We need a folding frame for a six-rotor drone, sold bare through specialist dealers to people who fly survey gear and small loads out of a van. The buyer fits their own motors, controllers, autopilot and battery. It has to be 1200 mm across opposite motors and take 22 inch propellers, with motors bolted by M3 screws on circles of 25 to 38 mm. Each rotor can pull 50 N. Take-off weight goes up to 15 kg, including a 5 kg payload up to 300 mm tall underneath and one 22.2 V pack of 2.5 kg, about 200 x 95 x 75 mm. The pack feeds everything: 90 A steady and about 220 A for a few seconds.

Folded, without motors, it should stand on its own feet inside a box 650 x 560 x 620 mm. Keep the bare frame under 3.3 kg. One person must fold it and open it in a field without tools or loose parts, and the arms must stay put both ways. Changing the pack must need no tools either. Expect dust, wet grass and firm landings. Dealers will want spares, so keep the number of different arm parts low.

We'd make about 300 a year and I want it to cost us under €600, so there's room for the dealer's margin. We're a small milling and routing shop. We have no tooling or dust extraction for cutting carbon fibre, and one fitter will put these together.

---

**What six rotors ask of one hinge**

Six rotors at 50 N give 300 N, about twice the 147 N that a 15 kg machine weighs. The arm root is the hard place. Opposite motors are 1200 mm apart, so whatever body I choose, most of the 600 mm radius is arm. I put the fold pivots 172 mm from the centre, which leaves 430 mm to the rotor axis. Full thrust is then 50 N x 0.43 m = 21.5 N m at each pivot. Neighbouring rotors stand about 600 mm apart and a 22 inch propeller sweeps 559 mm, so the tips pass about 40 mm apart.

For a firm landing I take three times the full weight on four legs: 15 x 9.81 x 3 / 4 = 110 N each.

**Which way to fold**

Arms that swing flat round the body are the simplest. But an arm reaches 470 mm from its pivot to the tip of its motor mount. Laid along the hexagon's side it ends 470 x sin 60° = 407 mm from the centre line, and its opposite makes that 814 mm. The box allows 650. Plug-in arms pack smaller, but they are six loose parts with six connectors to keep clean. So the arms fold down, like an umbrella, and the landing gear has to be tall enough to stand round them.

That settles the height. The pivots are 502.5 mm above the ground and the folded mounts clear it by about 32 mm. Struts splayed by 20° put the skids 556 mm apart. The struts of each pair are 110 mm apart, which leaves 90 mm between the tubes for a 56 mm motor mount to swing through. Each hinge turns 90°. The folded arms hang 4° outward and the open ones rise 4°.

**A thin box for the body**

A single plate would have to take 21.5 N m across a corner tongue 33 mm wide. At 80 MPa that needs √(6 x 21,500 / (33 x 80)) = 7 mm of sheet. A 2 mm plate below and a 3 mm one above, 42 mm apart, carry the same moment as a couple of 21.5 / 0.0445 = 480 N in their own planes, for less weight. Six panels with tabs close the sides, and eight spacers tie the plates where the legs bolt on.

Carbon-epoxy would be the natural sheet and tube. We can't cut it, and bought-in cut sets work against the €600 aim. I choose phenolic laminate, which our routers and saws handle. It is weaker and much softer, and I come back to that in the check. The sizes are ordinary carbon ones (2 and 3 mm sheet, tubes of 25 x 23, 20 x 18 and 16 x 14), so a carbon set can later go into the same metalwork. The product is named for that set, though it is built in phenolic.

The arm tube has a section modulus of 435 mm³. At the socket's mouth it sees 50 N x 389 mm / 435 mm³ = 45 MPa.

**Keeping thrust out of the latch**

A latch that held the arm against thrust would take 21.5 N m at about 13 mm from the pivot, or 1.6 kN, through a part that a finger has to slide. Instead the socket's shoulder meets the front edges of the hinge's two cheeks. The contact lies about 8.2 mm above the pivot, so it carries 2.6 kN. Spread over some 17 mm² that is about 150 MPa, which calls for 7075 in base and socket. The same 2.6 kN bends the 6 mm pivot: 1.3 kN an ear x 5.5 mm / 20.9 mm³ = about 340 MPa, so it is 42CrMo4 bar with 900 MPa yield.

The latch then only stops the arm from dropping. With half a kilogram at the rotor that is 2.1 N m, or 160 N at the latch, and three times as much in a landing. It is a bolt sliding radially in grooves in both cheeks, with a finger tab above the body and one below. A spring of about 1 N/mm pushes it out with 5 to 10 N. The socket's tail is an arc about the pivot with a catch at one end and a hook at the other, so the same bolt drops in by itself when the arm is open and when it is folded.

A 4° wedge under the bolt would take out the rattle, but it would hold only by friction: the arm's weight would push the bolt back with 160 N x tan 4° = 11 N against a spring of 5.5 N. It would also begin to catch about 1° short of the stop. So the bolt's underside and the tail's catch are level, with a gap of 0.22 mm. The five faces between stop and bolt are held to ±0.02 mm. The two at the stop count 1.8 times, so together they can close the gap by 0.13 mm, and the bolt can sag 0.08 mm in its grooves. The general ±0.1 mm on groove floor and wing could jam the bolt or let it sag more, so both need a closer fit. The price is some rattle: the tail's tip is 14.4 mm from the pivot, so the open arm can drop by 0.22 x 430 / 14.4 = 6.6 mm at the rotor. Where the five faces open the gap by their 0.13 mm instead, it is 0.35 x 430 / 14.4 = 10.5 mm. An M3 stop screw ends the bolt's travel about 3.4 mm over the tail.

All six hinges, sockets and tubes are the same, and the mounts differ only in colour: two red ones mark the nose. Each mount is milled from 6061, with a vented pocket 22.5 mm deep for the speed controller under the motor's face. Slots there take M3 screws on circles of 25 to 38 mm. At 1,800 hinges a year of one pattern, milling from bar needs jigs but no casting tool.

**Battery and payload between the legs**

A deck hangs 106 mm below the body on six hangers. Its underside is 375 mm above the ground, for the 300 mm payload. None of the hangers stands at the nose, because the battery leaves there on a sliding plate. The plate runs in two acetal rails, 4 mm above the deck, which leaves room for the 3 mm nuts of two bought spring plungers. Ramps in the deck's front edge lift the plungers' pins, so the plate is pushed home and locks. Above it are 97 mm, up to the board screws' heads, for a 75 mm pack.

The deck also clamps to the struts. In the 110 N landing each leg tries to spread, with 110 N x 170 mm / 112 mm = about 170 N at the deck, and the deck ties left to right. The strut's worst bending is at that clamp: 110 N x 129 mm / 270 mm³ = 53 MPa.

**Current and wires**

A power board sits on 15 mm posts under a hatch in the top plate. It is drilled for two 250 A terminals for the battery's leads and a socket for each controller. At full thrust a controller draws 220 / 6 = 37 A, against a socket rating of 30 A steady and 60 A peak. The leads leave through ports at the nose. The arm wires pass the hinge, enter the socket through a 10 x 22 mm slot in its floor and run down the tube. A vacuum-formed ABS cover closes the top, since an injection mould isn't repaid by 300 covers a year.

**Putting it together**

Posts, hinges with their latches, spacers, strut sockets and hangers go on the bottom plate. The deck follows with its rails and clamps, then struts, tees, skids, feet and the battery plate. The arms go on while the body is still open, so that the fitter can see each bolt drop in over its tail. Panels, top plate, board, autopilot plate and cover close it. For a spare arm, one screw frees the pivot, and the stop screw stays as it is.

**Check against the brief**

- 1200 mm and 22 inch propellers: met, with about 40 mm between tips.
- Motor screws on 25 to 38 mm circles: met.
- 50 N a rotor: to be tested. Pivot and stops have margin, 900 / 340 = 2.6 and about 500 / 150 = 3.3 times. I estimate that a phenolic top plate of 2 mm would yield at about 66 N on an arm's tip, which is a thin 1.3. Airframes are held to 1.5, or 75 N, so the top plate is 3 mm thick, for at least 66 x 3 / 2 = 99 N and some 80 g more. With a modulus of 8 GPa the arm also bends by about 22 mm at full thrust. I wouldn't release it to fly at 15 kg before a pull test, and a carbon set is the remedy.
- 5 kg payload, 300 mm tall: the height is met at 375 mm; the load is to be tested in flight.
- Battery: met. The pack fits a room of 223 x 144 x 97 mm and slides out on its plate without tools, but the two nose arms have to be open.
- 90 A and 220 A: the terminals are rated for it, but they, the sockets and the copper aren't in the model yet. The copper has to be sized; the board's heating is to be tested. The controllers have no fuses.
- Folded size: met, 587 x 500 x 563 mm against 650 x 560 x 620, over feet and cover, standing on its feet.
- Under 3.3 kg: too close to call. I budget 3.0 kg, which is what adding up the pieces suggests. That is only 9% under, and aluminium struts would add some 150 g and a 2 mm skid wall about 110 g.
- Folding without tools or loose parts: met for the bare frame. Rigid 22 inch propellers would strike the ground or the legs and have to come off first, so it wants folding ones. It takes two hands, and nothing damps the arm, so it is lowered and not dropped.
- Arms that stay put: folded, doubtful: general tolerances can take 0.3 mm from the hook's 0.23 mm of room over the bolt, so hook, brow and folded stop need ±0.02 mm too; open, to be tested. There the arm's weight can't push the level bolt back. The bolt can drop in up to 0.9° short of the stop, or 1.4° at worst, but it can then slide fully home. The arm rattles by 6.6 mm at the rotor, and by up to 10.5 mm at the worst of the tolerances, and a landing puts three times its weight on the latch. The rattle stays open until I draw a stop that the fitter can set.
- Dust, wet grass and firm landings: to be tested. Aluminium is anodised, the pivot nickel plated, the feet EPDM. But phenolic soaks up water at cut edges and blackened screws rust, so I must seal the edges and specify stainless screws. The skid is stressed the most: each foot stands 167 mm beyond the tee, so 110 N on it gives 110 x 167 / 166 mm³ = about 110 MPa. That is more than the 80 MPa I allowed for the sheet. A phenolic skid would be relieved on flat ground, where the tees touch down after 5.5 mm, but not on a stone. So the skids are 6061-T6 tube, which yields at about 240 MPa, or 240 / 110 = 2.2 times the load, and adds some 60 g a pair. That leaves the phenolic strut as the weak spot, with 80 / 53 = 1.5 times the load at the deck clamp. A stone can put the frame on two opposite feet, though: at least 2 x 53 = 106 MPa is too much for the strut, and 2 x 110 = 220 MPa nearly bends the skid. Struts of 6061-T6 and a thicker skid wall must come before that landing.
- Few different arm parts: met, one pattern for all six.
- €600: not costed. Phenolic in place of bought carbon, one arm pattern, the formed cover and bought plungers serve it. The ±0.02 mm faces work against it.
- One fitter for 300 a year: not shown. A frame has 248 screws, so a first build has to be timed.

**Still to do**

The changes named above come first. Then all five steps hold up its release:

1. Pull an arm to 75 N.
2. Try the open latch at landing load, and both ways in dust and wet grass.
3. Land 15 kg with one foot on a stone.
4. Test the board's heating at 90 A, and at 220 A for a few seconds, then fly the 5 kg payload.
5. Weigh the frame and cost it against the €600; I expect nearly 3.3 kg with the stronger struts and skids.

design.py (build123d, millimetres) builds the pieces and their assembly, and ends with product, the parts list, where each made piece names the folder of its shop programs. Its other words: bodies: what moves as one, the first standing still; joins: how the copies of a body hold; joints: a tree, each at 0 in the pose drawn; after: joints that move first; holds_by: the pair that keeps a setting, or hand, or load; stops: copies that meet at the end of a range; springs: their two ends; order: each copy with the way it comes from, and how far; show: about six seconds of the product at work; comes_out: pulls right out; in_place: wound, tied or threaded where it sits; carries: the load of its use; yearly: how many are made in a year; spec: the ratings, loads, sizes and flows of such a product; tools: tool points with their payload; tolerances: datums, sizes and fits that matter, by piece. Part 1 of 2:

FILE: design.py
"""Umbrella-folding carbon hexacopter frame, 1200 mm wheelbase: the bare airframe, arms folded."""
import math

from build123d import *


# ---------------------------------------------------------------- sizes
M25, M3, M6 = 2.5, 3, 6
CLEAR = {M25: 2.7, M3: 3.2, M6: 6.2}
PITCH = {M25: 0.45, M3: 0.5, M6: 1}
TAP_DRILL = {M25: 2.05, M3: 2.5}
THREAD_DEPTH, DRILL_DEPTH = 7.5, 8.5  # blind tapped holes
CLAMP_PLAY = 0.1  # tube in an open clamp; M2.5 pinch screws close it at 0.3 N m
LEAD_IN = 0.4  # chamfer at the mouth of each seat
COUNTERBORE, SPOT_FACE = 6, 0.3  # seats an ISO 4762 M3 head, or an M2.5 head or nut
SLIT, SAW_D = 1.2, 40
PINCH_HALF, PINCH_ROOT_R = 4.5, 3.2  # pinch lugs of the arm and strut sockets

# Body
ARM_ANGLES = [0, 60, 120, 180, 240, 300]
BLACK_ARMS = 4
PANEL_ANGLES = [30, 90, 150, 210, 330]
NOSE_ANGLE = 270
SHEET, TOP_SHEET = 2, 3  # a top plate of 2 would yield at 1.3 times full thrust
FLOOR_Z, BODY_GAP = 485, 42
ROOF_Z = FLOOR_Z + BODY_GAP
BELLY_Z, TOP_Z = FLOOR_Z - SHEET, ROOF_Z + TOP_SHEET
PLATE_APOTHEM, TONGUE_HALF = 137, 16.5
TOP_TONGUE, BOTTOM_TONGUE = 168, 160
PANEL_APOTHEM, PANEL_HALF = 133.5, 58.4
TAB_AT, TAB_W, TAB_PLAY = 37, 10, 0.2
PORT_X, PORT_W, PORT_TOP, PORT_BOTTOM, PORT_SCREWS = 15, 10.6, 10.7, -10.6, 31.5  # for XT90 panel plugs
WINDOW_X, WINDOW_W, WINDOW_H = 39.7, 15.5, 14.5
MAST_Y, MAST_SQUARE = -116, 16
AERIAL_HOLES = [(107, 18), (115, 14)]
HATCH_W, HATCH_R = 90, 12  # in the top plate, to lift the power board out
HAND_WAY_W, HAND_WAY_FRONT = 74, -79  # the hatch runs on toward the nose, so that fingers reach the ports from inside
PILOT_W, PILOT_T, PILOT_SQUARES = 104, 1.5, (30.5, 45)  # autopilot plate over the hatch, with the usual M3 patterns
PILOT_SCREWS = [(x * 47, y * 47) for x in (-1, 1) for y in (-1, 1)]
SPACER_D = 6
BOARD_W, BOARD_L, BOARD_T, POST_H = 72, 80, 1.6, 15  # power board
BOARD_HOLES = [(x * 31, y * 35) for x in (-1, 1) for y in (-1, 1)]
TERMINALS = [(s * PORT_X, -18) for s in (-1, 1)]  # press-fit M6 terminals for the battery's leads, 250 A, in line with the ports
TERMINAL_ROWS, TERMINAL_PITCH, TERMINAL_HOLE = 5, 2.54, 1.5
OUTLETS = [(x * 27.5, y * 19) for x in (-1, 1) for y in (-1, 0, 1)]  # an XT60PW socket for each arm
OUTLET_PITCH, OUTLET_HOLE = 7.2, 2.7

# Cover
COVER_HALF, COVER_CORNER, COVER_TOP = 86, 53.5, 41
COVER_EAVES, COVER_H, COVER_WALL, COVER_R = 20, 32.5, 1.5, 3
COVER_DRAFT = 3  # walls lean in for the forming tool
BEAD_W, BEAD_H, RIM_W, RIM_T, LUG_R = 1.3, 4, 2.3, 1.7, 4.2
SEAT_W, SEAT_FRONT, SEAT_BACK, SEAT_DEPTH = 14, -77, -61, 1
THUMB_SCREWS = [(x * 92, y * 55) for x in (-1, 1) for y in (-1, 1)]
COVER_SCREWS = [(0, -91), (0, 91)]
THUMB_D, THUMB_NECK, THUMB_H, THUMB_HEAD, THUMB_COLLAR, THUMB_THREAD = 5, 3, 11, 2.2, 1, 6.5
PRESS_NUT_HOLE = 4.25  # for KF2-M2.5 broaching nuts

# Hinge, about its pivot: x outward, z up
PIVOT_R, PIVOT_Z = 172, 502.5
DIHEDRAL, FOLD = 4, 90
BASE_TOP, BASE_BOTTOM, BASE_BACK = ROOF_Z - PIVOT_Z, FLOOR_Z - PIVOT_Z, -51
CHEEK_IN, CHEEK_OUT, CHEEK_CHAMFER = 10, 15.5, 0.6
CHEEK_MID = (CHEEK_IN + CHEEK_OUT) / 2
SHOULDER, NOSE_TOP, POST_FRONT, HEEL_FRONT = 5.5, 14.5, -4.8, -12.4
STOP_FROM, NOSE_RELIEF = 6.5, 0.5  # the nose falls away near the pivot, so that both stops bear 8 from it
CHEEK_WINDOWS = [(-24.5, -11.5, 11, 22.5), (-26, -20.3, -14.5, 0.5)]
INNER_WINDOWS = [(-43.5, -31, 10, 22), (-43.5, -33.5, -14.5, 0.5)]
WINDOW_R = 1.8
SIGHT_HOLE, SIGHT_D = (0, 10.8), 2.5
TOP_SCREWS_X = (-47, -27.5, -8)
BOTTOM_SCREWS_X = (-47, -30, -16)
BRIDGE_BACK, BRIDGE_FRONT, BRIDGE_LOW, BRIDGE_HIGH = -60, -55, -1, 11.5
GROOVE_LOW, GROOVE_HIGH, GROOVE_DEPTH, GROOVE_END_R = 3.75, 6.75, 1.5, 5  # between the pivot's bore and the open stop
PIVOT_HEAD_D, PIVOT_HEAD_H = 7.8, 1.5
PIVOT_D, PIVOT_PLAY = 6, 0.025  # full thrust puts 2.6 kN on it and bends it to 350 MPa
PIVOT_FLATS = 7  # a spanner holds the head while the screw is tightened to 0.8 N m
PIVOT_NIP = 0.1  # the pivot is this short, so that its screw nips the cheeks and it cannot turn
PIVOT_THREAD = 4.2  # ends inside the cheek, and leaves the pivot solid where it bends
END_WASHER_D, END_WASHER_T = 8, 0.5
WASHER_D, WASHER_T, WASHER_SINK = 10, 0.5, 0.3

# Latch. Its wings and nose, and the pivot, take PTFE grease
LATCH_STROKE, LATCH_PLAY, WING_PLAY = 4, 0.08, 0.1
# The stop screw ends the bolt's travel over the tail of the open arm
LATCH_ADJUST, STOP_SCREW_L, STOP_HOLE = 1.5, 30, 3.4  # outward, for setting the stop screw; 1 inward
LATCH_BAND = 0.02  # plus or minus, on each face between the open stop and the bolt
BOLT_LOW, BOLT_HIGH, BOLT_NOSE, BOLT_BROW, BOLT_HALF = 2, 8.5, -11, -9, CHEEK_IN - 0.2
CATCH_PLAY, HEAD_BACK, HEAD_TAPER = 0.22, -16.5, 6  # the play lets the level bolt in over the tail at the worst of the bands
BOLT_BACK = BRIDGE_FRONT + LATCH_STROKE
WING_BACK = BOLT_BACK + GROOVE_END_R + 0.2  # wings 35 long, so that one trigger alone slides the bolt
TRIGGER_W, TRIGGER_FACE, TRIGGER_T, TRIGGER_ROOT, TRIGGER_TIP = 7, -17.2, 2, 3.4, 0.9
UPPER_TIP, LOWER_TIP, LOWER_BEND = (-23.5, 39), (-26, -27), -12
TRIGGER_SLOT_BACK, TRIGGER_SLOT_FRONT, TRIGGER_SLOT_W = -30, TRIGGER_FACE + LATCH_ADJUST, 8.8
SPRING_D, SPRING_WIRE, SPRING_COILS, SPRING_FREE = 4.6, 0.6, 18, 24.5  # round the stop screw
SPRING_Z, SPRING_SEAT_D = (GROOVE_LOW + GROOVE_HIGH) / 2, 4.9
SPRING_FOOT, SPRING_HEAD = BRIDGE_FRONT, BOLT_BACK + 15

# Arm, about its pivot: x along the tube, z toward the motor
ARM_D, ARM_REACH = 25, 430
SOCKET_D, SOCKET_END = 29.3, 41
SOCKET_RISE = 0.4  # the barrel stands above its bore, which widens the open stop
SOCKET_CROWN = SOCKET_RISE + SOCKET_D / 2
TUBE_WALL, TUBE_END_GAP, SOCKET_FLOOR = 1, 0.5, 9
EAR_IN, EAR_OUT, EAR_LOW, EAR_STEP, EAR_R = 5, 9.75, -6, -4, 2.6
TAIL_R, TAIL_ROOT = 14.5, -8
HOOK_ROOT, HOOK_PLAY = -5, 0.15  # the tail's back hooks over the latch and keeps the arm folded
WIRE_WAY = 22
GUARD_D, GUARD_SEAT_D, GUARD_L, GUARD_Z = 2.5, 2.48, 18, 8.5  # pin pressed across the ears, captive between the cheeks
SOCKET_LUG_FROM, SOCKET_LUG_TO, SOCKET_PINCH_Z, SOCKET_PINCH_X = 28.5, -20.4, -17.6, (31.7, 37.8)
SOCKET_SLIT_END, SOCKET_PIN_X = 22, 22.5

# Motor mount, about the motor's axis
MOUNT_FACE, MOUNT_RIM, MOUNT_FLOOR, MOUNT_WALL, LID_T = 12, -13, 2.5, 1.5, 1.5
MOUNT_TIP, MOUNT_SHOULDER, COLLAR_END = 40.5, -42, -74
TUBE_SEAT, POCKET_BACK = -44, -40
MOUNT_SIDE = [(29.6, 24.4, 4.2), (29.4, 28.2, 1.6), (-28, 22.7, 4.2), (-33.5, 25.4, 2), (-37.2, 22, 4.2), (-39, 17.5, 4.2)]
COLLAR_D, BAND_LOW, BAND_HIGH, COLLAR_SLIT_Z, COLLAR_SLIT_END = 28, -4.5, 6.5, 3.4, -55
COLLAR_EARS_X, COLLAR_EAR_Y, COLLAR_EAR_R, COLLAR_PIN_X = (-68, -55), 15.4, 2.6, -67.5
HEAD_SEAT_D, BAND_ROOT_R = 5, 4.2
CHEVRONS_X, CHEVRON_HALF, CHEVRON_BACK, CHEVRON_W, CHEVRON_FLOOR = (-59, -52.5, -46), 4.5, 3.8, 1.5, 11
MOTOR_BORE, MOTOR_SLOT_R = 15, (12.5, 19)  # M3 motor screws on circles of 25 to 38
FACE_WINDOW = [(18, 0, 6), (29.5, 15.5, 2.6), (36, 0, 20), (29.5, -15.5, 2.6)]
VENTS_Z, VENT_W, VENT_L = (-8.4, -3.7, 1, 5.7), 2.5, 46
LID_SCREWS = [(x, s * y) for x, y in ((25.6, 24), (-32.6, 21)) for s in (-1, 1)]
LID_BACK, LID_BORE, LID_SLOT_R, LID_WINDOW_X, LID_WINDOW = -41.7, 13, (11, 20), -26, 11
WIRE_HOLE = 18

# Battery bay
DECK_Z, DECK_HALF_X, DECK_HALF_Y, DECK_R = 375, 135, 115, 35
DECK_TOP = DECK_Z + SHEET
DECK_HOLES = [(80, -85), (81, -91), (82, -97), (66, 92), (66, 99), (66, 106), (78, 92), (78, 99), (78, 106)]
HANGER_L, HANGER_W, HANGER_T, HANGER_SCREW = BELLY_Z - DECK_TOP, 12, 6, 3.5
HANGER_WINDOW_W, HANGER_WINDOW_FROM, HANGER_WINDOW_TO, HANGER_EYE = 8.4, 3.5, 42, 48
HANGERS = [(x * 79.5, y * 52, 90) for x in (-1, 1) for y in (-1, 1)] + [(x * 30, 111, 0) for x in (-1, 1)]
RAIL_IN, RAIL_OUT, RAIL_HALF, RAIL_H, RAIL_END_R, RAIL_SCREW_X, RAIL_SCREWS_Y = 72, 82.5, 80, 9, 4, 78.7, (-71, 0, 71)
MOUTH_LOW, MOUTH_HIGH, MOUTH_L = 0.2, 8.6, 11  # each groove opens down to the deck and up to the rail's top
INSERT_D, INSERT_L, INSERT_DEPTH = 4, 6, 7.5
TRAY_Z, TRAY_HALF, TRAY_PLAY, TRAY_EAR, TRAY_EAR_BACK = 381, 74.5, 0.3, 83, -99
TRAY_CHAMFER = 0.5  # under the rim, to climb the rails' mouths
TRAY_BACK = HANGERS[-1][1] - HANGER_T / 2
STRAP_W, STRAP_L, STRAP_ROW, STRAP_PITCH, STRAP_FIRST = 3, 22, 42, 8, 18
STRAP_SLOTS = [(s * (STRAP_FIRST + STRAP_PITCH * i), STRAP_ROW * j) for j in range(-2, 3) for s in (-1, 1) for i in range(-1 if abs(j) == 2 else 0, 7)]
GRIP_SLOT_Y = -102
PLUNGERS = [(-76.5, -108), (76.5, -108)]
PLUNGER_PIN, PLUNGER_LIFT, PLUNGER_H, PLUNGER_THREAD, PLUNGER_EYE = 3, 4.5, 7, 5.5, 10
PLUNGER_HOLE = 3.6  # in the deck, wide enough for the plate's side play
PLUNGER_REACH = 1.7  # of the pin into the deck
SCOOP_D, SCOOP_ANGLE, SCOOP_LAND = 8, 30, 0.2  # ramps in the deck's edge lift the pins as the plate is pushed home
RING_R, RING_WIRE = 8.3, 1.2

# Landing gear, about the skid's axis: z up the strut
SKID_X, SKID_D, SKID_HALF, SPLAY = 278, 16, 250, 20
FOOT_D, FOOT_END_D, FOOT_NECK_D, FOOT_SOLE, FOOT_GRIP = 31, 26, 21.5, 4, 0.6
FOOT_STEPS = (6, 10, 22, 26, 32)
SKID_Z = FOOT_D / 2
STRUT_D, STRUT_Y = 20, 55
STRUT_FOOT, STRUT_L = 16.5, 474  # ends inside the tee and the socket
LEG_L = (BELLY_Z - SKID_Z) / math.cos(math.radians(SPLAY))
LEG_TOP_X = SKID_X - (BELLY_Z - SKID_Z) * math.tan(math.radians(SPLAY))
TEE_D, TEE_H, TEE_END_R, TEE_PINCH_Z, TEE_PINCH_SEAT, TEE_PIN_Z = 23, 41, 10, 12.3, 6.5, 37
SLEEVE_D, SLEEVE_L, FLANGE_T, FLANGE_SCREW, FLANGE_EAR_R, FLANGE_SEAT = 23.5, 29, 6, 15, 6.5, 4
SLEEVE_LUG_TO, SLEEVE_LUG_L, SLEEVE_PINCH_X, SLEEVE_PINCH_Z, SLEEVE_SLIT_END = 17.6, 12.5, 14.8, (-25.8, -19.7), -21
CLAMP_H, CLAMP_R, CLAMP_GAP, CLAMP_EAR, CLAMP_SCREW_Y, CLAMP_HALF = 8, 13.3, 0.8, 6, 15.2, 18
CLAMP_Z = DECK_Z - CLAMP_H / 2
CLAMP_X = SKID_X - (CLAMP_Z - SKID_Z) * math.tan(math.radians(SPLAY))
DECK_SCREW_X, CLAMP_TONGUE_W = 124.5, 11

ON_BASE = (Align.CENTER, Align.CENTER, Align.MIN)


# ---------------------------------------------------------------- sketch and feature helpers
def turned(x, y, angle):
    a = math.radians(angle)
    return x * math.cos(a) - y * math.sin(a), x * math.sin(a) + y * math.cos(a)


def outline(corners):
    """A polygon through corners (x, y) or (x, y, radius)."""
    with BuildSketch(mode=Mode.PRIVATE) as s:
        with BuildLine():
            Polyline([c[:2] for c in corners], close=True)
        make_face()
        for c in corners:
            if len(c) > 2:
                fillet(s.vertices().sort_by_distance((*c[:2], 0))[0], c[2])
    return s.sketch


def both_sides(half):
    """The corners of one side, then their mirror image about the x axis."""
    return [*half, *[(c[0], -c[1], *c[2:]) for c in reversed(half)]]


def holes(points, d):
    with Locations(*points):
        Circle(d / 2, mode=Mode.SUBTRACT)


def drill(at, along, d, depth):
    with Locations(Plane(origin=at, z_dir=along)):
        Cylinder(d / 2, depth, align=ON_BASE, mode=Mode.SUBTRACT)


def lead_in(at, along, d):
    with Locations(Plane(origin=at, z_dir=along)):
        Cone(d / 2 + LEAD_IN, d / 2 - LEAD_IN, 2 * LEAD_IN, align=ON_BASE, mode=Mode.SUBTRACT)


def tap_blind(at, along, d, depth=THREAD_DEPTH):
    drill(at, along, d, depth)
    drill(at, along, TAP_DRILL[d], depth + DRILL_DEPTH - THREAD_DEPTH)


def cross_bolt_hole(at, along, d):
    """Through a round of diameter d, with a spot face for the head and one for the nut."""
    for s in (-1, 1):
        out = Vector(along) * s
        drill(at, out, CLEAR[M25], d)
        drill(Vector(at) + out * (d / 2 - SPOT_FACE), out, COUNTERBORE, d)


def pinch_hole(x, z):
    """Across a slit lug: clearance on the head's side, thread beyond the slit."""
    drill((x, 0, z), (0, 1, 0), CLEAR[M25], PINCH_HALF)
    drill((x, 0, z), (0, -1, 0), M25, PINCH_HALF)


def saw_cut(start, end):
    """What the slitting saw sweeps as its centre goes from start to end."""
    with BuildSketch(mode=Mode.PRIVATE) as s:
        SlotCenterPoint((Vector(start) + Vector(end)) / 2, end, SAW_D)
    return s.sketch


def lugged_round(d, reach):
    """A round with a pinch lug out to reach along x."""
    with BuildSketch(mode=Mode.PRIVATE) as s:
        Circle(d / 2)
        Rectangle(reach, 2 * PINCH_HALF, align=(Align.MIN, Align.CENTER))
        fillet([v for v in s.vertices() if 0 < v.X < d / 2 - 0.1], PINCH_ROOT_R)
    return s.sketch


def diagonal_slots(radii):
    with PolarLocations(sum(radii) / 2, 4, start_angle=45):
        SlotCenterToCenter(radii[1] - radii[0], CLEAR[M3], mode=Mode.SUBTRACT)


# ---------------------------------------------------------------- hole patterns
def hinge_screws(xs):
    return [turned(PIVOT_R + x, s * CHEEK_MID, a) for a in ARM_ANGLES for x in xs for s in (-1, 1)]


SPACERS = [(x * LEG_TOP_X, y * STRUT_Y + s * FLANGE_SCREW) for x in (1, -1) for y in (-1, 1) for s in (-1, 1)]
HANGER_SCREWS = [(x + turned(s * HANGER_SCREW, 0, a)[0], y + turned(s * HANGER_SCREW, 0, a)[1]) for x, y, a in HANGERS for s in (-1, 1)]
PRESS_NUTS = THUMB_SCREWS + COVER_SCREWS + PILOT_SCREWS
RAIL_SCREWS = [(s * RAIL_SCREW_X, y) for s in (1, -1) for y in RAIL_SCREWS_Y]
DECK_SCREWS = [(x * DECK_SCREW_X, y * STRUT_Y) for x in (1, -1) for y in (-1, 1)]


# ---------------------------------------------------------------- body
def body_plate(tongue):
    """The hexagon with a tongue and a trigger slot at each corner, and slots for the panels' tabs."""
    root = (PLATE_APOTHEM - TONGUE_HALF / 2) / math.cos(math.radians(30))
    corner = [(root, -TONGUE_HALF, 6), (tongue, -TONGUE_HALF, 3), (tongue, TONGUE_HALF, 3), (root, TONGUE_HALF, 6)]
    shape = outline([(*turned(x, y, a), r) for a in ARM_ANGLES for x, y, r in corner])
    with BuildSketch(mode=Mode.PRIVATE) as s:
        add(shape)
        with PolarLocations(PIVOT_R + (TRIGGER_SLOT_BACK + TRIGGER_SLOT_FRONT) / 2, 6):
            RectangleRounded(TRIGGER_SLOT_FRONT - TRIGGER_SLOT_BACK, TRIGGER_SLOT_W, 0.8, mode=Mode.SUBTRACT)
        with PolarLocations(PANEL_APOTHEM, 6, start_angle=30), Locations((0, -TAB_AT), (0, TAB_AT)):
            RectangleRounded(SHEET + TAB_PLAY, TAB_W + 1.6, 0.8, mode=Mode.SUBTRACT)
        holes(SPACERS, CLEAR[M3])
    return s.sketch


def make_top_plate():
    blank = body_plate(TOP_TONGUE)
    with BuildPart() as p:
        with BuildSketch():
            add(blank)
            holes(hinge_screws(TOP_SCREWS_X), CLEAR[M3])
            holes(PRESS_NUTS, PRESS_NUT_HOLE)
            # Satellite mast and its lead
            with Locations((0, MAST_Y)):
                Circle(CLEAR[M25] / 2, mode=Mode.SUBTRACT)
                with GridLocations(MAST_SQUARE, MAST_SQUARE, 2, 2):
                    Circle(CLEAR[M25] / 2, mode=Mode.SUBTRACT)
            with Locations((0, MAST_Y + MAST_SQUARE)):
                SlotOverall(15, 5, mode=Mode.SUBTRACT)
            # Aerial brackets and their leads
            holes([(i * x, j * y) for x, y in AERIAL_HOLES for i in (-1, 1) for j in (-1, 1)], CLEAR[M25])
            holes([(i * AERIAL_HOLES[0][0], 0) for i in (-1, 1)], 5)
            RectangleRounded(HATCH_W, HATCH_W, HATCH_R, mode=Mode.SUBTRACT)
            RectangleRounded(HAND_WAY_W, -HAND_WAY_FRONT, HATCH_R, align=(Align.CENTER, Align.MAX), mode=Mode.SUBTRACT)
        extrude(amount=TOP_SHEET)
    return p.part


def make_autopilot_plate():
    with BuildPart() as p:
        with BuildSketch():
            RectangleRounded(PILOT_W, PILOT_W, 5)
            holes(PILOT_SCREWS, CLEAR[M25])
            for square in PILOT_SQUARES:
                with GridLocations(square, square, 2, 2):
                    Circle(CLEAR[M3] / 2, mode=Mode.SUBTRACT)
            # Slots for leads, which also vent the power board
            with PolarLocations(36, 4):
                SlotOverall(54, 14, rotation=90, mode=Mode.SUBTRACT)
        extrude(amount=PILOT_T)
    return p.part


def make_bottom_plate():
    blank = body_plate(BOTTOM_TONGUE)
    with BuildPart() as p:
        with BuildSketch():
            add(blank)
            # Room for the folded sockets
            with PolarLocations(PIVOT_R + 1.3 + SOCKET_RISE, 6):
                Circle(SOCKET_D / 2 + 0.6, mode=Mode.SUBTRACT)
            holes(hinge_screws(BOTTOM_SCREWS_X) + BOARD_HOLES, CLEAR[M3])
            holes(HANGER_SCREWS, CLEAR[M25])
            # Cable hole to the payload
            holes([(0, 70)], 20)
        extrude(amount=SHEET)
    return p.part


def make_side_panel():
    with BuildPart() as p:
        with BuildSketch():
            Rectangle(2 * PANEL_HALF, BODY_GAP - 0.1)
            with GridLocations(2 * TAB_AT, 0, 2, 1):
                Rectangle(TAB_W, BODY_GAP + 2 * SHEET - 0.2)
                # Reliefs at the tabs' roots let the edge seat on the plates
                with GridLocations(TAB_W + 1.8, BODY_GAP - 0.1, 2, 2):
                    Circle(0.9, mode=Mode.SUBTRACT)
        extrude(amount=SHEET / 2, both=True)
    return p.part


def make_port_panel():
    blank = make_side_panel()
    port = outline([(-PORT_W / 2, PORT_TOP, 0.8), (-PORT_W / 2, PORT_BOTTOM, 4.5), (PORT_W / 2, PORT_BOTTOM, 4.5), (PORT_W / 2, PORT_TOP, 0.8)])
    with BuildPart() as p:
        add(blank)
        with BuildSketch():
            # Ports for the battery's leads or two panel plugs, and a window for a switch; the user fits them
            with GridLocations(2 * PORT_X, 0, 2, 1):
                add(port)
                with GridLocations(0, PORT_SCREWS, 1, 2):
                    Circle(CLEAR[M25] / 2)
            with Locations((WINDOW_X, 0)):
                RectangleRounded(WINDOW_W, WINDOW_H, 0.8)
        extrude(amount=SHEET, both=True, mode=Mode.SUBTRACT)
    return p.part


def make_body_spacer():
    with BuildPart() as p:
        Cylinder(SPACER_D / 2, BODY_GAP, align=ON_BASE)
        chamfer(p.edges().filter_by(GeomType.CIRCLE), 0.3)
        tap_blind((0, 0, 0), (0, 0, 1), M3)
        tap_blind((0, 0, BODY_GAP), (0, 0, -1), M3)
    return p.part


def make_board_post():
    with BuildPart() as p:
        Cylinder(SPACER_D / 2, POST_H, align=ON_BASE)
        chamfer(p.edges().filter_by(GeomType.CIRCLE), 0.3)
        drill((0, 0, 0), (0, 0, 1), M3, POST_H)
    return p.part


def make_power_board():
    with BuildPart() as p:
        with BuildSketch():
            Rectangle(BOARD_W, BOARD_L)
            holes(BOARD_HOLES, CLEAR[M3])
            with Locations(*TERMINALS), GridLocations(TERMINAL_PITCH, TERMINAL_PITCH, TERMINAL_ROWS, TERMINAL_ROWS):
                Circle(TERMINAL_HOLE / 2, mode=Mode.SUBTRACT)
            holes([(x, y + s * OUTLET_PITCH / 2) for x, y in OUTLETS for s in (-1, 1)], OUTLET_HOLE)
        extrude(amount=BOARD_T)
    return p.part


def cover_plan(grow):
    half, corner = COVER_HALF + grow, COVER_CORNER + grow * math.tan(math.radians(22.5))
    return [turned(half, s * corner, a) for a in (0, 90, 180, 270) for s in (-1, 1)]


def cover_form(inset):
    """The cover as a solid: its outside at inset 0, the forming tool at one wall."""
    slope = (COVER_H - COVER_EAVES) / (COVER_HALF - COVER_TOP)
    drop = inset * math.hypot(1, slope)
    walls, bead = outline(cover_plan(-inset)), outline([(*c, COVER_R + BEAD_W - inset) for c in cover_plan(BEAD_W - inset)])
    roof = outline(both_sides([(0, COVER_TOP + (COVER_H - drop) / slope), (COVER_H - inset, COVER_TOP + (inset - drop) / slope)]))
    eaves = lambda y: COVER_EAVES + (COVER_HALF + y) * slope - drop
    seat = outline([(SEAT_FRONT, eaves(SEAT_FRONT)), (SEAT_BACK + inset, eaves(SEAT_BACK + inset) - SEAT_DEPTH), (SEAT_BACK + inset + 0.5, COVER_H), (SEAT_FRONT, COVER_H)])
    with BuildPart(mode=Mode.PRIVATE) as p:
        extrude(walls, amount=COVER_H, dir=(0, 0, 1), taper=COVER_DRAFT)
        for across in ((1, 0, 0), (0, 1, 0)):
            extrude(Plane((0, 0, 0), x_dir=(0, 0, 1), z_dir=across) * roof, amount=2 * COVER_HALF, both=True, mode=Mode.INTERSECT)
        fillet([e for e in p.edges() if e.center().Z > 1], COVER_R - inset)
        extrude(bead, amount=BEAD_H - inset, dir=(0, 0, 1), taper=COVER_DRAFT)
        extrude(Plane.YZ * seat, amount=SEAT_W / 2 + inset, both=True, mode=Mode.SUBTRACT)
    return p.part


def cover_rim():
    """The trimmed flange, with a lug for each screw."""
    half, corner = cover_plan(RIM_W)[1]
    (x, y), end = THUMB_SCREWS[-1], COVER_SCREWS[-1][1]
    quarter = [(half, y - 2 * LUG_R, 3.2), (x + LUG_R, y - LUG_R, 3.5), (x + LUG_R, y + LUG_R, 4), (half + corner - y - LUG_R, y + LUG_R, 3.2),
               (corner, half, COVER_R + RIM_W), (1.8 * LUG_R, half, 3.2), (0.8 * LUG_R, end + LUG_R, 3)]
    return outline(both_sides([*quarter, *[(-x, y, r) for x, y, r in reversed(quarter)]]))


def make_cover():
    outside, inside, rim = cover_form(0), cover_form(COVER_WALL), cover_rim()
    with BuildPart() as p:
        with BuildSketch():
            add(rim)
            holes(THUMB_SCREWS + COVER_SCREWS, CLEAR[M25])
        extrude(amount=RIM_T)
        add(outside)
        add(inside, mode=Mode.SUBTRACT)
    return p.part


def make_thumb_screw():
    head, neck = THUMB_D / 2, THUMB_NECK / 2
    section = outline([(0, -THUMB_THREAD), (M25 / 2 - 0.3, -THUMB_THREAD), (M25 / 2, 0.3 - THUMB_THREAD), (M25 / 2, 0), (head, 0), (head, THUMB_COLLAR), (neck, THUMB_COLLAR),
                       (neck, THUMB_H - THUMB_HEAD), (head, THUMB_H - THUMB_HEAD), (head, THUMB_H), (0, THUMB_H)])
    with BuildPart() as p:
        revolve(Plane.XZ * section, Axis.Z)
    return p.part


# ---------------------------------------------------------------- hinge
def make_hinge_base():
    lean = math.tan(math.radians(DIHEDRAL))
    stop = SHOULDER / math.cos(math.radians(DIHEDRAL))
    # The nose's lower edge stops the folded arm, its front edge the open one
    nose = [turned(-STOP_FROM, -SHOULDER, DIHEDRAL), (*turned(SHOULDER - NOSE_RELIEF, NOSE_RELIEF - SHOULDER, DIHEDRAL), SHOULDER - 0.3), turned(SHOULDER, STOP_FROM, DIHEDRAL)]
    lug = [(BASE_BACK, BRIDGE_HIGH, 2.6), (BRIDGE_BACK, BRIDGE_HIGH), (BRIDGE_BACK, BRIDGE_LOW), (BASE_BACK, BRIDGE_LOW, 2.6)]
    cheek = outline([(BASE_BACK, BASE_BOTTOM), (HEEL_FRONT, BASE_BOTTOM), (HEEL_FRONT, HEEL_FRONT * lean - stop, 2.6), *nose,
                     (stop - NOSE_TOP * lean, NOSE_TOP, 2), (POST_FRONT, NOSE_TOP, 2.6), (POST_FRONT, BASE_TOP), (BASE_BACK, BASE_TOP), *lug])
    with BuildPart() as p:
        extrude(Plane.XZ * cheek, amount=CHEEK_OUT, both=True)
        with BuildSketch(Plane.XZ):
            for x0, x1, z0, z1 in CHEEK_WINDOWS + INNER_WINDOWS:
                with Locations(((x0 + x1) / 2, (z0 + z1) / 2)):
                    RectangleRounded(x1 - x0, z1 - z0, WINDOW_R)
        extrude(amount=CHEEK_OUT, both=True, mode=Mode.SUBTRACT)
        sides = p.faces().sort_by(Axis.Y)
        chamfer(sides[0].edges() + sides[-1].edges(), CHEEK_CHAMFER)
        # Channel between the cheeks, back to the bridge that joins them
        with Locations((BRIDGE_FRONT, 0, 0)):
            Box(-2 * BRIDGE_FRONT, 2 * CHEEK_IN, 3 * BASE_TOP, align=(Align.MIN, Align.CENTER, Align.CENTER), mode=Mode.SUBTRACT)
        drill((BRIDGE_BACK, 0, SPRING_Z), (1, 0, 0), STOP_HOLE, BRIDGE_FRONT - BRIDGE_BACK)
        # Guide grooves of the latch
        with BuildSketch(Plane.XY.offset(GROOVE_LOW)):
            RectangleRounded(2 * -BRIDGE_FRONT, 2 * (CHEEK_IN + GROOVE_DEPTH), GROOVE_END_R)
        extrude(amount=GROOVE_HIGH - GROOVE_LOW, mode=Mode.SUBTRACT)
        drill((0, -CHEEK_OUT, 0), (0, 1, 0), PIVOT_D, 2 * CHEEK_OUT)
        drill((SIGHT_HOLE[0], -CHEEK_OUT, SIGHT_HOLE[1]), (0, 1, 0), SIGHT_D, 2 * CHEEK_OUT)
        for s in (-1, 1):
            lead_in((0, s * CHEEK_OUT, 0), (0, -s, 0), PIVOT_D)
            for x in TOP_SCREWS_X:
                tap_blind((x, s * CHEEK_MID, BASE_TOP), (0, 0, -1), M3)
            for x in BOTTOM_SCREWS_X:
                tap_blind((x, s * CHEEK_MID, BASE_BOTTOM), (0, 0, 1), M3)
    return p.part


def make_latch():
    wing_low = GROOVE_LOW + LATCH_PLAY
    # The level underside holds the open arm and the brow the folded one; between the two, the nose rides on the tail's arc
    nose = [(BOLT_NOSE, BOLT_LOW), (BOLT_BROW, BOLT_HIGH)]
    spine = outline([(BOLT_BACK, BOLT_LOW), *nose, (BOLT_BACK, BOLT_HIGH)])
    head = outline([(WING_BACK, wing_low), (HEAD_BACK - HEAD_TAPER, wing_low, 6.2), (HEAD_BACK, BOLT_LOW), *nose,
                    (HEAD_BACK, BOLT_HIGH), (HEAD_BACK - HEAD_TAPER, GROOVE_HIGH, 6.2), (WING_BACK, GROOVE_HIGH)])
    back, root = TRIGGER_FACE - TRIGGER_T, TRIGGER_FACE - TRIGGER_ROOT
    with BuildPart() as p:
        extrude(Plane.XZ * head, amount=CHEEK_IN + GROOVE_DEPTH - WING_PLAY, both=True)
        # Beside the head only the wings stand on, into the cheeks' grooves
        with BuildSketch(Plane.YZ):
            Rectangle(2 * BOLT_HALF, 4 * BOLT_HIGH)
            with Locations((0, wing_low)):
                Rectangle(2 * CHEEK_OUT, GROOVE_HIGH - wing_low, align=(Align.CENTER, Align.MIN))
        extrude(amount=BOLT_BACK, mode=Mode.INTERSECT)
        extrude(Plane.XZ * spine, amount=TRIGGER_W / 2, both=True)
        # Triggers above and below the body; either one frees the arm
        for start, bend, tip, way in ((BOLT_HIGH, TOP_Z - PIVOT_Z + 1, UPPER_TIP, 1), (BOLT_LOW, LOWER_BEND, LOWER_TIP, -1)):
            with BuildSketch(Plane.XZ):
                with BuildLine():
                    Polyline((back, bend), (root, start), (TRIGGER_FACE, start), (TRIGGER_FACE, bend))
                    outer = TangentArc((TRIGGER_FACE, bend), (tip[0] + TRIGGER_TIP, tip[1] + TRIGGER_TIP * way), tangent=(0, way))
                    inner = TangentArc((back, bend), (tip[0] - TRIGGER_TIP, tip[1] - TRIGGER_TIP * way), tangent=(0, way))
                    TangentArc(outer @ 1, inner @ 1, tangent=outer % 1)
                make_face()
            extrude(amount=TRIGGER_W / 2, both=True)
        fillet([e for e in p.edges().filter_by(Axis.Y) if min(abs(e.center().X - x) for x in (root, TRIGGER_FACE)) < 0.01 and BOLT_LOW - 0.01 < e.center().Z < BOLT_HIGH + 0.01], 1.6)
        drill((BOLT_BACK, 0, SPRING_Z), (1, 0, 0), SPRING_SEAT_D, SPRING_HEAD - BOLT_BACK)
        tap_blind((SPRING_HEAD, 0, SPRING_Z), (1, 0, 0), M3)
    return p.part


def make_latch_spring():
    with BuildPart() as p:
        Cylinder(SPRING_D / 2, SPRING_HEAD - SPRING_FOOT, align=ON_BASE)
        drill((0, 0, 0), (0, 0, 1), SPRING_D - 2 * SPRING_WIRE, SPRING_HEAD - SPRING_FOOT)
    return p.part


PIVOT_L = 2 * CHEEK_OUT - PIVOT_NIP


def make_pivot():
    with BuildPart() as p:
        Cylinder((PIVOT_D - PIVOT_PLAY) / 2, PIVOT_L, align=ON_BASE)
        Cylinder(PIVOT_HEAD_D / 2, PIVOT_HEAD_H, align=(Align.CENTER, Align.CENTER, Align.MAX))
        rims = p.edges().filter_by(GeomType.CIRCLE).sort_by(Axis.Z)
        chamfer([rims[0], rims[-1]], 0.3)
        Box(2 * PIVOT_HEAD_D, PIVOT_FLATS, 3 * PIVOT_L, mode=Mode.INTERSECT)
        tap_blind((0, 0, PIVOT_L), (0, 0, -1), M3, PIVOT_THREAD)
    return p.part


# ---------------------------------------------------------------- arm
SOCKET_SAW_Z = -(ARM_D / 2 - 1.5 + SAW_D / 2)


def socket_ear():
    """The ear's side. Its tail is an arc about the pivot, with the catch face at one end and the hook at the other."""
    # The catch face lies level, just under the latch, when the arm is open
    tilt = -DIHEDRAL
    catch = BOLT_LOW - CATCH_PLAY
    # The hook lies over the latch's brow when the arm is folded
    hook = BOLT_HIGH + HOOK_PLAY
    catch_tip, hook_tip = turned(-math.sqrt(TAIL_R**2 - catch**2), catch, tilt), turned(-math.sqrt(TAIL_R**2 - hook**2), hook, FOLD - DIHEDRAL)
    coves = [turned(TAIL_ROOT, catch, tilt), (EAR_STEP, GUARD_Z - 1), (SHOULDER, EAR_LOW), turned(HOOK_ROOT, hook, FOLD - DIHEDRAL)]
    with BuildSketch(mode=Mode.PRIVATE) as s:
        with BuildLine():
            Polyline(catch_tip, *coves[:2], (EAR_STEP, SOCKET_D), (SOCKET_FLOOR, SOCKET_D), (SOCKET_FLOOR, -SOCKET_D), (SHOULDER, -SOCKET_D), coves[2], (0, EAR_LOW), coves[3], hook_tip)
            RadiusArc(hook_tip, catch_tip, TAIL_R)
        make_face()
        fillet([s.vertices().sort_by_distance((*c, 0))[0] for c in coves], EAR_R)
    return s.sketch


def make_arm_socket():
    ear = socket_ear()
    section, slit = lugged_round(SOCKET_D, SOCKET_RISE - SOCKET_LUG_TO), saw_cut((SOCKET_SLIT_END, SOCKET_SAW_Z), (2 * SOCKET_END, SOCKET_SAW_Z))
    with BuildPart() as p:
        # Two ears on a block, all rounded to the barrel
        extrude(Plane.XZ * ear, amount=EAR_OUT, both=True)
        Box(SOCKET_END, 2 * EAR_IN, 2 * SOCKET_D, mode=Mode.SUBTRACT)
        with Locations((SHOULDER, 0, 0)):
            Box(SOCKET_END, 2 * SOCKET_D, 2 * SOCKET_D, align=(Align.MIN, Align.CENTER, Align.CENTER))
        across = Plane((SOCKET_LUG_FROM, 0, SOCKET_RISE), x_dir=(0, 0, -1), z_dir=(1, 0, 0))
        with BuildSketch(across):
            Circle(SOCKET_D / 2)
        extrude(amount=-2 * SOCKET_END, mode=Mode.INTERSECT)
        extrude(across * section, amount=SOCKET_END - SOCKET_LUG_FROM, dir=(1, 0, 0))
        fillet(p.edges().filter_by(Axis.Y).group_by(Axis.Z)[0], 3)
        drill((SOCKET_FLOOR, 0, 0), (1, 0, 0), ARM_D + CLAMP_PLAY, SOCKET_END)
        lead_in((SOCKET_END, 0, 0), (-1, 0, 0), ARM_D + CLAMP_PLAY)
        with BuildSketch(Plane.YZ.offset(SHOULDER)):
            RectangleRounded(2 * EAR_IN, WIRE_WAY, 4.2)
        extrude(amount=SOCKET_FLOOR - SHOULDER, mode=Mode.SUBTRACT)
        drill((0, -EAR_OUT, 0), (0, 1, 0), PIVOT_D, 2 * EAR_OUT)
        drill((0, -EAR_OUT, GUARD_Z), (0, 1, 0), GUARD_SEAT_D, 2 * EAR_OUT)
        for s in (-1, 1):
            drill((0, s * EAR_OUT, 0), (0, -s, 0), WASHER_D + 0.2, WASHER_SINK)
        for x in SOCKET_PINCH_X:
            pinch_hole(x, SOCKET_PINCH_Z)
        cross_bolt_hole((SOCKET_PIN_X, 0, SOCKET_RISE), (0, 0, 1), SOCKET_D)
        extrude(Plane.XZ * slit, amount=SLIT / 2, both=True, mode=Mode.SUBTRACT)
    return p.part


def tube(d, length):
    with BuildPart(mode=Mode.PRIVATE) as p:
        with BuildSketch():
            Circle(d / 2)
            Circle(d / 2 - TUBE_WALL, mode=Mode.SUBTRACT)
        extrude(amount=length)
    return p.part


ARM_TUBE_L = ARM_REACH + TUBE_SEAT - SOCKET_FLOOR - TUBE_END_GAP
ARM_TUBE_HOLES = [(x - SOCKET_FLOOR, s) for x in (SOCKET_PIN_X, ARM_REACH + COLLAR_PIN_X) for s in (-1, 1)]


def make_arm_tube():
    blank = tube(ARM_D, ARM_TUBE_L)
    with BuildPart() as p:
        add(blank)
        for z, side in ARM_TUBE_HOLES:
            drill((0, 0, z), (side, 0, 0), CLEAR[M25], ARM_D)
    return p.part


def nosed(side, tip):
    """An outline of two like sides, closed by an arc through tip on the x axis."""
    corners = both_sides(side)
    with BuildSketch(mode=Mode.PRIVATE) as s:
        with BuildLine():
            Polyline([c[:2] for c in corners])
            ThreePointArc(corners[-1][:2], (tip, 0), corners[0][:2])
        make_face()
        for c in corners:
            if len(c) > 2:
                fillet(s.vertices().sort_by_distance((*c[:2], 0))[0], c[2])
    return s.sketch


COLLAR_SAW_Y = ARM_D / 2 - 1.5 + SAW_D / 2
COLLAR_SCREWS = [(x, s * COLLAR_EAR_Y) for x in COLLAR_EARS_X for s in (-1, 1)]


def mount_pocket():
    (x0, y0, _), (x1, y1, _) = MOUNT_SIDE[1:3]
    wall = lambda x: y1 + (x - x1) * (y0 - y1) / (x0 - x1) - MOUNT_WALL
    side = [(30.2, 21, 4.2), (23, 21, 2), (20.5, wall(20.5), 4.2), (-27.5, wall(-27.5), 4.2), (-30, 18, 2), (-35.5, 18, 4.2), (POCKET_BACK, 12, 4.2)]
    return nosed(side, MOUNT_TIP - MOUNT_WALL)


def make_motor_mount():
    side = COLLAR_D / 2
    ears = [(x + dx, y, COLLAR_EAR_R) for x in COLLAR_EARS_X[::-1] for dx, y in ((4, side), (0, COLLAR_EAR_Y + 5), (-4, side))]
    plan, pocket, window = nosed([*MOUNT_SIDE, (MOUNT_SHOULDER - 2.5, side, 4.2), *ears, (COLLAR_END, side)], MOUNT_TIP), mount_pocket(), outline(FACE_WINDOW)
    slit = saw_cut((COLLAR_SLIT_END, COLLAR_SAW_Y), (2 * COLLAR_END, COLLAR_SAW_Y))
    with BuildPart() as p:
        extrude(plan, amount=COLLAR_D / 2 + 1, both=True)
        # Round collar, with a band along each side for its ears
        with BuildSketch(Plane.YZ.offset(MOUNT_SHOULDER)) as s:
            Circle(COLLAR_D / 2)
            with Locations((0, (BAND_LOW + BAND_HIGH) / 2)):
                Rectangle(2 * COLLAR_D, BAND_HIGH - BAND_LOW)
            fillet([v for v in s.vertices() if abs(v.X) < COLLAR_D / 2], BAND_ROOT_R)
        collar = extrude(amount=COLLAR_END - MOUNT_SHOULDER, mode=Mode.PRIVATE)
        with Locations((MOUNT_SHOULDER, 0, MOUNT_RIM)):
            box = Box(-2 * COLLAR_END, -COLLAR_END, MOUNT_FACE - MOUNT_RIM, align=(Align.MIN, Align.CENTER, Align.MIN), mode=Mode.PRIVATE)
        add(collar + box, mode=Mode.INTERSECT)
        extrude(Plane.XY.offset(MOUNT_RIM) * pocket, amount=MOUNT_FACE - MOUNT_FLOOR - MOUNT_RIM, dir=(0, 0, 1), mode=Mode.SUBTRACT)
        drill((TUBE_SEAT, 0, 0), (-1, 0, 0), ARM_D + CLAMP_PLAY, -COLLAR_END)
        lead_in((COLLAR_END, 0, 0), (1, 0, 0), ARM_D + CLAMP_PLAY)
        drill((TUBE_SEAT, 0, 0), (1, 0, 0), WIRE_HOLE, POCKET_BACK - TUBE_SEAT + 1)
        # Motor face
        with BuildSketch(Plane.XY.offset(MOUNT_FACE)):
            Circle(MOTOR_BORE / 2)
            with PolarLocations(sum(MOTOR_SLOT_R) / 2, 4, start_angle=45):
                SlotCenterToCenter(MOTOR_SLOT_R[1] - MOTOR_SLOT_R[0], CLEAR[M3])
            with PolarLocations(0, 2):
                add(window)
        extrude(amount=-MOUNT_FLOOR, mode=Mode.SUBTRACT)
        with BuildSketch(Plane.XZ):
            with Locations(*[(0, z) for z in VENTS_Z]):
                SlotOverall(VENT_L, VENT_W)
        extrude(amount=COLLAR_D + 2, both=True, mode=Mode.SUBTRACT)
        with BuildSketch(Plane.XY.offset(CHEVRON_FLOOR)):
            for x in CHEVRONS_X:
                for k in (-1, 1):
                    SlotCenterPoint((x - CHEVRON_BACK / 2, k * CHEVRON_HALF / 2), (x, 0), CHEVRON_W)
        extrude(amount=COLLAR_D, mode=Mode.SUBTRACT)
        for x, y in COLLAR_SCREWS:
            drill((x, y, BAND_HIGH), (0, 0, 1), HEAD_SEAT_D, COLLAR_D)
            drill((x, y, COLLAR_SLIT_Z), (0, 0, 1), CLEAR[M25], COLLAR_D)
            drill((x, y, COLLAR_SLIT_Z), (0, 0, -1), M25, COLLAR_D)
        cross_bolt_hole((COLLAR_PIN_X, 0, 0), (0, 0, 1), COLLAR_D)
        for x, y in LID_SCREWS:
            tap_blind((x, y, MOUNT_RIM), (0, 0, 1), M25)
        for cut in (slit, mirror(slit, Plane.XZ, mode=Mode.PRIVATE)):
            extrude(Plane.XY.offset(COLLAR_SLIT_Z) * cut, amount=SLIT / 2, both=True, mode=Mode.SUBTRACT)
    return p.part


def make_mount_lid():
    plan = nosed([*MOUNT_SIDE, (LID_BACK, COLLAR_D / 2 + 1.5, 3.2)], MOUNT_TIP)
    with BuildPart() as p:
        with BuildSketch():
            add(plan)
            Circle(LID_BORE / 2, mode=Mode.SUBTRACT)
            diagonal_slots(LID_SLOT_R)
            with Locations((LID_WINDOW_X, 0)):
                RectangleRounded(LID_WINDOW, LID_WINDOW, 1.5, mode=Mode.SUBTRACT)
            holes(LID_SCREWS, CLEAR[M25])
        extrude(amount=LID_T)
    return p.part


# ---------------------------------------------------------------- battery bay
SCOOP_AXIS_Z = SCOOP_LAND + SCOOP_D / 2 / math.cos(math.radians(SCOOP_ANGLE))


def make_deck():
    with BuildPart() as p:
        with BuildSketch():
            RectangleRounded(2 * DECK_HALF_X, 2 * DECK_HALF_Y, DECK_R)
            holes(DECK_SCREWS + RAIL_SCREWS, CLEAR[M3])
            holes(PLUNGERS, PLUNGER_HOLE)
            holes(HANGER_SCREWS + [(s * x, y) for x, y in DECK_HOLES for s in (-1, 1)], CLEAR[M25])
        extrude(amount=SHEET)
        with Locations(*[(x, -DECK_HALF_Y, SCOOP_AXIS_Z) for x, _ in PLUNGERS]):
            Cylinder(SCOOP_D / 2, 2 * SCOOP_D, rotation=(SCOOP_ANGLE - 90, 0, 0), mode=Mode.SUBTRACT)
    return p.part


def make_battery_plate():
    side = [(TRAY_HALF, TRAY_BACK, 3), (TRAY_HALF, TRAY_EAR_BACK, 2), (TRAY_EAR, TRAY_EAR_BACK - 3, 4), (TRAY_EAR, -DECK_HALF_Y, 5)]
    plan = outline([*side, *[(-x, y, r) for x, y, r in reversed(side)]])
    with BuildPart() as p:
        with BuildSketch():
            add(plan)
            with Locations(*STRAP_SLOTS):
                SlotOverall(STRAP_L, STRAP_W, rotation=90, mode=Mode.SUBTRACT)
            with Locations((0, GRIP_SLOT_Y)):
                SlotOverall(18, 6, mode=Mode.SUBTRACT)
            holes(PLUNGERS, CLEAR[M6])
        extrude(amount=SHEET)
        chamfer(p.faces().sort_by(Axis.Z)[0].outer_wire().edges(), TRAY_CHAMFER)
    return p.part


def make_hanger():
    with BuildPart() as p:
        with BuildSketch(Plane.XZ):
            Rectangle(HANGER_W, HANGER_L)
            with GridLocations(0, HANGER_WINDOW_FROM + HANGER_WINDOW_TO, 1, 2):
                RectangleRounded(HANGER_WINDOW_W, HANGER_WINDOW_TO - HANGER_WINDOW_FROM, 2.6, mode=Mode.SUBTRACT)
            holes([(0, 0)], CLEAR[M3])
            holes([(0, -HANGER_EYE), (0, HANGER_EYE)], M25)
        extrude(amount=HANGER_T / 2, both=True)
        for end in (-1, 1):
            for s in (-1, 1):
                tap_blind((s * HANGER_SCREW, 0, end * HANGER_L / 2), (0, 0, -end), M25)
    return p.part


def make_rail():
    """About the deck's centre line, standing on the deck."""
    x, y, _ = HANGERS[3]
    low, throat = TRAY_Z - DECK_TOP, RAIL_HALF - MOUTH_L
    mouth = [(throat, low), (RAIL_HALF, MOUTH_LOW), (RAIL_HALF, MOUTH_HIGH), (throat, low + SHEET + TRAY_PLAY)]
    groove = outline([*mouth, *[(-along, z) for along, z in reversed(mouth)]])
    plan = outline(both_sides([(RAIL_OUT, RAIL_HALF, RAIL_END_R), (RAIL_IN, RAIL_HALF)]))
    with BuildPart() as p:
        with BuildSketch():
            add(plan)
            with Locations((x + HANGER_T / 2, -y), (x + HANGER_T / 2, y)):
                RectangleRounded(2 * HANGER_T + 0.2, HANGER_W + 3.4, 1.6, mode=Mode.SUBTRACT)
        extrude(amount=RAIL_H)
        extrude(Plane.YZ.offset(TRAY_HALF + TRAY_PLAY) * groove, amount=RAIL_H, dir=(-1, 0, 0), mode=Mode.SUBTRACT)
        for along in RAIL_SCREWS_Y:
            drill((RAIL_SCREW_X, along, 0), (0, 0, 1), INSERT_D, INSERT_DEPTH)
    return p.part


# ---------------------------------------------------------------- landing gear
SLEEVE_SAW_X = STRUT_D / 2 - 1.5 + SAW_D / 2

SLEEVE_FLOOR = STRUT_FOOT + STRUT_L - LEG_L
PLUMB = (math.sin(math.radians(SPLAY)), 0, math.cos(math.radians(SPLAY)))  # the vertical, seen from a strut


def make_strut_socket():
    """Along the strut, about the point where its axis meets the bottom plate."""
    section, slit = lugged_round(SLEEVE_D, SLEEVE_LUG_TO), saw_cut((SLEEVE_SAW_X, SLEEVE_SLIT_END), (SLEEVE_SAW_X, -3 * SLEEVE_L))
    lug_top = SLEEVE_LUG_L - SLEEVE_L
    side = outline([(-SLEEVE_D, 0), (-SLEEVE_D, -SLEEVE_L), (SLEEVE_LUG_TO, -SLEEVE_L, 3), (SLEEVE_LUG_TO, lug_top, 3), (SLEEVE_D / 2, lug_top, 2.6), (SLEEVE_D / 2, 0)])
    with BuildPart() as p:
        extrude(Plane.XY.offset(-FLANGE_T) * section, amount=SLEEVE_L - FLANGE_T, dir=(0, 0, -1))
        extrude(Plane.XZ * side, amount=SLEEVE_D, both=True, mode=Mode.INTERSECT)
        with BuildSketch(Plane.XY.offset(-FLANGE_T)):
            RectangleRounded(SLEEVE_D, 2 * (FLANGE_SCREW + FLANGE_EAR_R), FLANGE_EAR_R + 3)
        extrude(amount=2 * FLANGE_T)
        split(bisect_by=Plane((0, 0, 0), z_dir=PLUMB), keep=Keep.BOTTOM)
        drill((0, 0, SLEEVE_FLOOR), (0, 0, -1), STRUT_D + CLAMP_PLAY, SLEEVE_L)
        lead_in((0, 0, -SLEEVE_L), (0, 0, 1), STRUT_D + CLAMP_PLAY)
        for s in (-1, 1):
            top = Vector(0, s * FLANGE_SCREW, 0)
            drill(top + Vector(PLUMB), -Vector(PLUMB), CLEAR[M3], SLEEVE_L)
            drill(top - Vector(PLUMB) * FLANGE_SEAT, -Vector(PLUMB), COUNTERBORE, SLEEVE_L)
        for z in SLEEVE_PINCH_Z:
            pinch_hole(SLEEVE_PINCH_X, z)
        extrude(Plane.XZ * slit, amount=SLIT / 2, both=True, mode=Mode.SUBTRACT)
    return p.part


def make_strut():
    blank = tube(STRUT_D, STRUT_L)
    with BuildPart() as p:
        add(blank)
        drill((-STRUT_D, 0, TEE_PIN_Z - STRUT_FOOT), (1, 0, 0), CLEAR[M25], 2 * STRUT_D)
    return p.part


def clamp_half(side, tongue=0):
    """One half of the deck clamp, toward side (1 outboard), bored on the strut's slant."""
    with BuildPart(mode=Mode.PRIVATE) as p:
        with BuildSketch() as s:
            Circle(CLAMP_R)
            Rectangle(2 * CLAMP_EAR, 2 * CLAMP_HALF)
            if tongue:
                SlotCenterToCenter(2 * tongue, CLAMP_TONGUE_W)
            fillet([v for v in s.vertices() if abs(math.hypot(v.X, v.Y) - CLAMP_R) < 0.01 and abs(v.Y) > 1], 1.6)
        extrude(amount=CLAMP_H / 2, both=True)
        split(bisect_by=Plane((side * CLAMP_GAP, 0, 0), z_dir=(side, 0, 0)))
        Cylinder((STRUT_D + CLAMP_PLAY) / 2, 4 * CLAMP_H, rotation=(0, -SPLAY, 0), mode=Mode.SUBTRACT)
    return p.part


def make_deck_clamp():
    blank = clamp_half(-1, CLAMP_X - DECK_SCREW_X)
    with BuildPart() as p:
        add(blank)
        drill((DECK_SCREW_X - CLAMP_X, 0, -CLAMP_H), (0, 0, 1), M3, 2 * CLAMP_H)
        for s in (-1, 1):
            drill((0, s * CLAMP_SCREW_Y, 0), (-1, 0, 0), M25, CLAMP_R)
    return p.part


def make_clamp_cap():
    blank = clamp_half(1)
    with BuildPart() as p:
        add(blank)
        for s in (-1, 1):
            drill((0, s * CLAMP_SCREW_Y, 0), (1, 0, 0), CLEAR[M25], CLAMP_R)
    return p.part


def tee_blank():
    """Tee and cap as one round."""
    with BuildPart(mode=Mode.PRIVATE) as p:
        with BuildSketch(Plane.XY.offset(-TEE_END_R)):
            Circle(TEE_D / 2)
        extrude(amount=TEE_H + TEE_END_R)
        chamfer(p.edges().sort_by(Axis.Z)[-1], LEAD_IN)
        # The end closes round the skid
        with BuildSketch(Plane.XZ):
            with BuildLine():
                nose = CenterArc((0, 0), TEE_END_R, 190, 160)
                Polyline(nose @ 1, nose @ 1 + (nose % 1) * 2 * TEE_H, nose @ 0 - (nose % 0) * 2 * TEE_H, nose @ 0)
            make_face()
        extrude(amount=TEE_D, both=True, mode=Mode.INTERSECT)
        # Both seats have their tube's own size: the halves stand apart, and close on the tubes and not on each other
        drill((0, 0, STRUT_FOOT), (0, 0, 1), STRUT_D, TEE_H)
        lead_in((0, 0, TEE_H), (0, 0, -1), STRUT_D)
        drill((0, -TEE_D, 0), (0, 1, 0), SKID_D, 2 * TEE_D)
        # The pinch screw lies between skid and strut, and so draws the two halves onto both
        drill((0, 0, TEE_PINCH_Z), (1, 0, 0), CLEAR[M3], TEE_D)
        drill((TEE_PINCH_SEAT, 0, TEE_PINCH_Z), (1, 0, 0), COUNTERBORE, TEE_D)
        drill((0, 0, TEE_PINCH_Z), (-1, 0, 0), M3, TEE_D)
        cross_bolt_hole((0, 0, TEE_PIN_Z), (1, 0, 0), TEE_D)
    return p.part


def make_skid_tee():
    blank = tee_blank()
    with BuildPart() as p:
        add(blank)
        split(bisect_by=Plane.YZ.offset(-SLIT / 2), keep=Keep.BOTTOM)
    return p.part


def make_tee_cap():
    blank = tee_blank()
    with BuildPart() as p:
        add(blank)
        split(bisect_by=Plane.YZ.offset(SLIT / 2), keep=Keep.TOP)
    return p.part


SKID_L = 2 * (SKID_HALF - FOOT_SOLE)


def make_skid():
    blank = tube(SKID_D, SKID_L)
    with BuildPart() as p:
        add(blank)
    return p.part


def make_foot():
    a, b, c, d, length = FOOT_STEPS
    tread, end, neck, bore = FOOT_D / 2, FOOT_END_D / 2, FOOT_NECK_D / 2, (SKID_D - FOOT_GRIP) / 2
    section = outline([(0, 0), (end, 0, 1.5), (end, a, 1), (neck, a, 0.6), (neck, b, 0.6), (tread, b, 1.5), (tread, c, 1.5), (neck, c, 0.6), (neck, d, 0.6), (end, d, 1), (end, length, 1.5),
                       (bore + 0.8, length), (bore, length - 1.5), (bore, FOOT_SOLE), (0, FOOT_SOLE)])
    with BuildPart() as p:
        revolve(Plane.XZ * section, Axis.Z)
    return p.part


# ---------------------------------------------------------------- bought parts
def hexagon(across_flats, z, height, mode=Mode.ADD):
    section = outline([turned(across_flats / math.sqrt(3), 0, 60 * k) for k in range(6)])
    extrude(Plane.XY.offset(z) * section, amount=height, dir=(0, 0, 1), mode=mode)


def make_cap_screw(d, length):
    """ISO 4762."""
    head, key = {M25: (4.5, 2), M3: (5.5, 2.5)}[d]
    section = outline([(0, -length), (0.38 * d, -length), (d / 2, 0.12 * d - length), (d / 2, 0), (head / 2, 0), (head / 2, 0.9 * d), (0.45 * head, d), (0, d)])
    with BuildPart() as p:
        revolve(Plane.XZ * section, Axis.Z)
        hexagon(key, 0.45 * d, d, Mode.SUBTRACT)
    return p.part


def make_button_screw(length):
    """ISO 7380, M3."""
    section = outline([(0, -length), (1.15, -length), (M3 / 2, 0.36 - length), (M3 / 2, 0), (2.85, 0), (2.85, 0.25), (2.6, 0.66), (2, 1.25), (1.25, 1.65), (0, 1.65)])
    with BuildPart() as p:
        revolve(Plane.XZ * section, Axis.Z)
        hexagon(2, 0.6, M3, Mode.SUBTRACT)
    return p.part


def make_washer(bore, outside, thickness):
    with BuildPart() as p:
        Cylinder(outside / 2, thickness, align=ON_BASE)
        drill((0, 0, 0), (0, 0, 1), bore, thickness)
    return p.part


def make_guard_pin():
    """ISO 2338."""
    with BuildPart() as p:
        Cylinder(GUARD_D / 2, GUARD_L, align=ON_BASE)
        chamfer(p.edges().filter_by(GeomType.CIRCLE), 0.25)
    return p.part


def make_press_nut():
    """KF2-M2.5, a broaching nut for laminates."""
    with BuildPart() as p:
        Cylinder(5.56 / 2, 1.5, align=ON_BASE)
        Cylinder((PRESS_NUT_HOLE + 0.06) / 2, 1.5, align=(Align.CENTER, Align.CENTER, Align.MAX))
        drill((0, 0, -1.5), (0, 0, 1), M25, 3)
    return p.part


def make_nut(d, across_flats, height):
    """ISO 4032 and 4035."""
    with BuildPart() as p:
        hexagon(across_flats, 0, height)
        drill((0, 0, 0), (0, 0, 1), d, height)
    return p.part
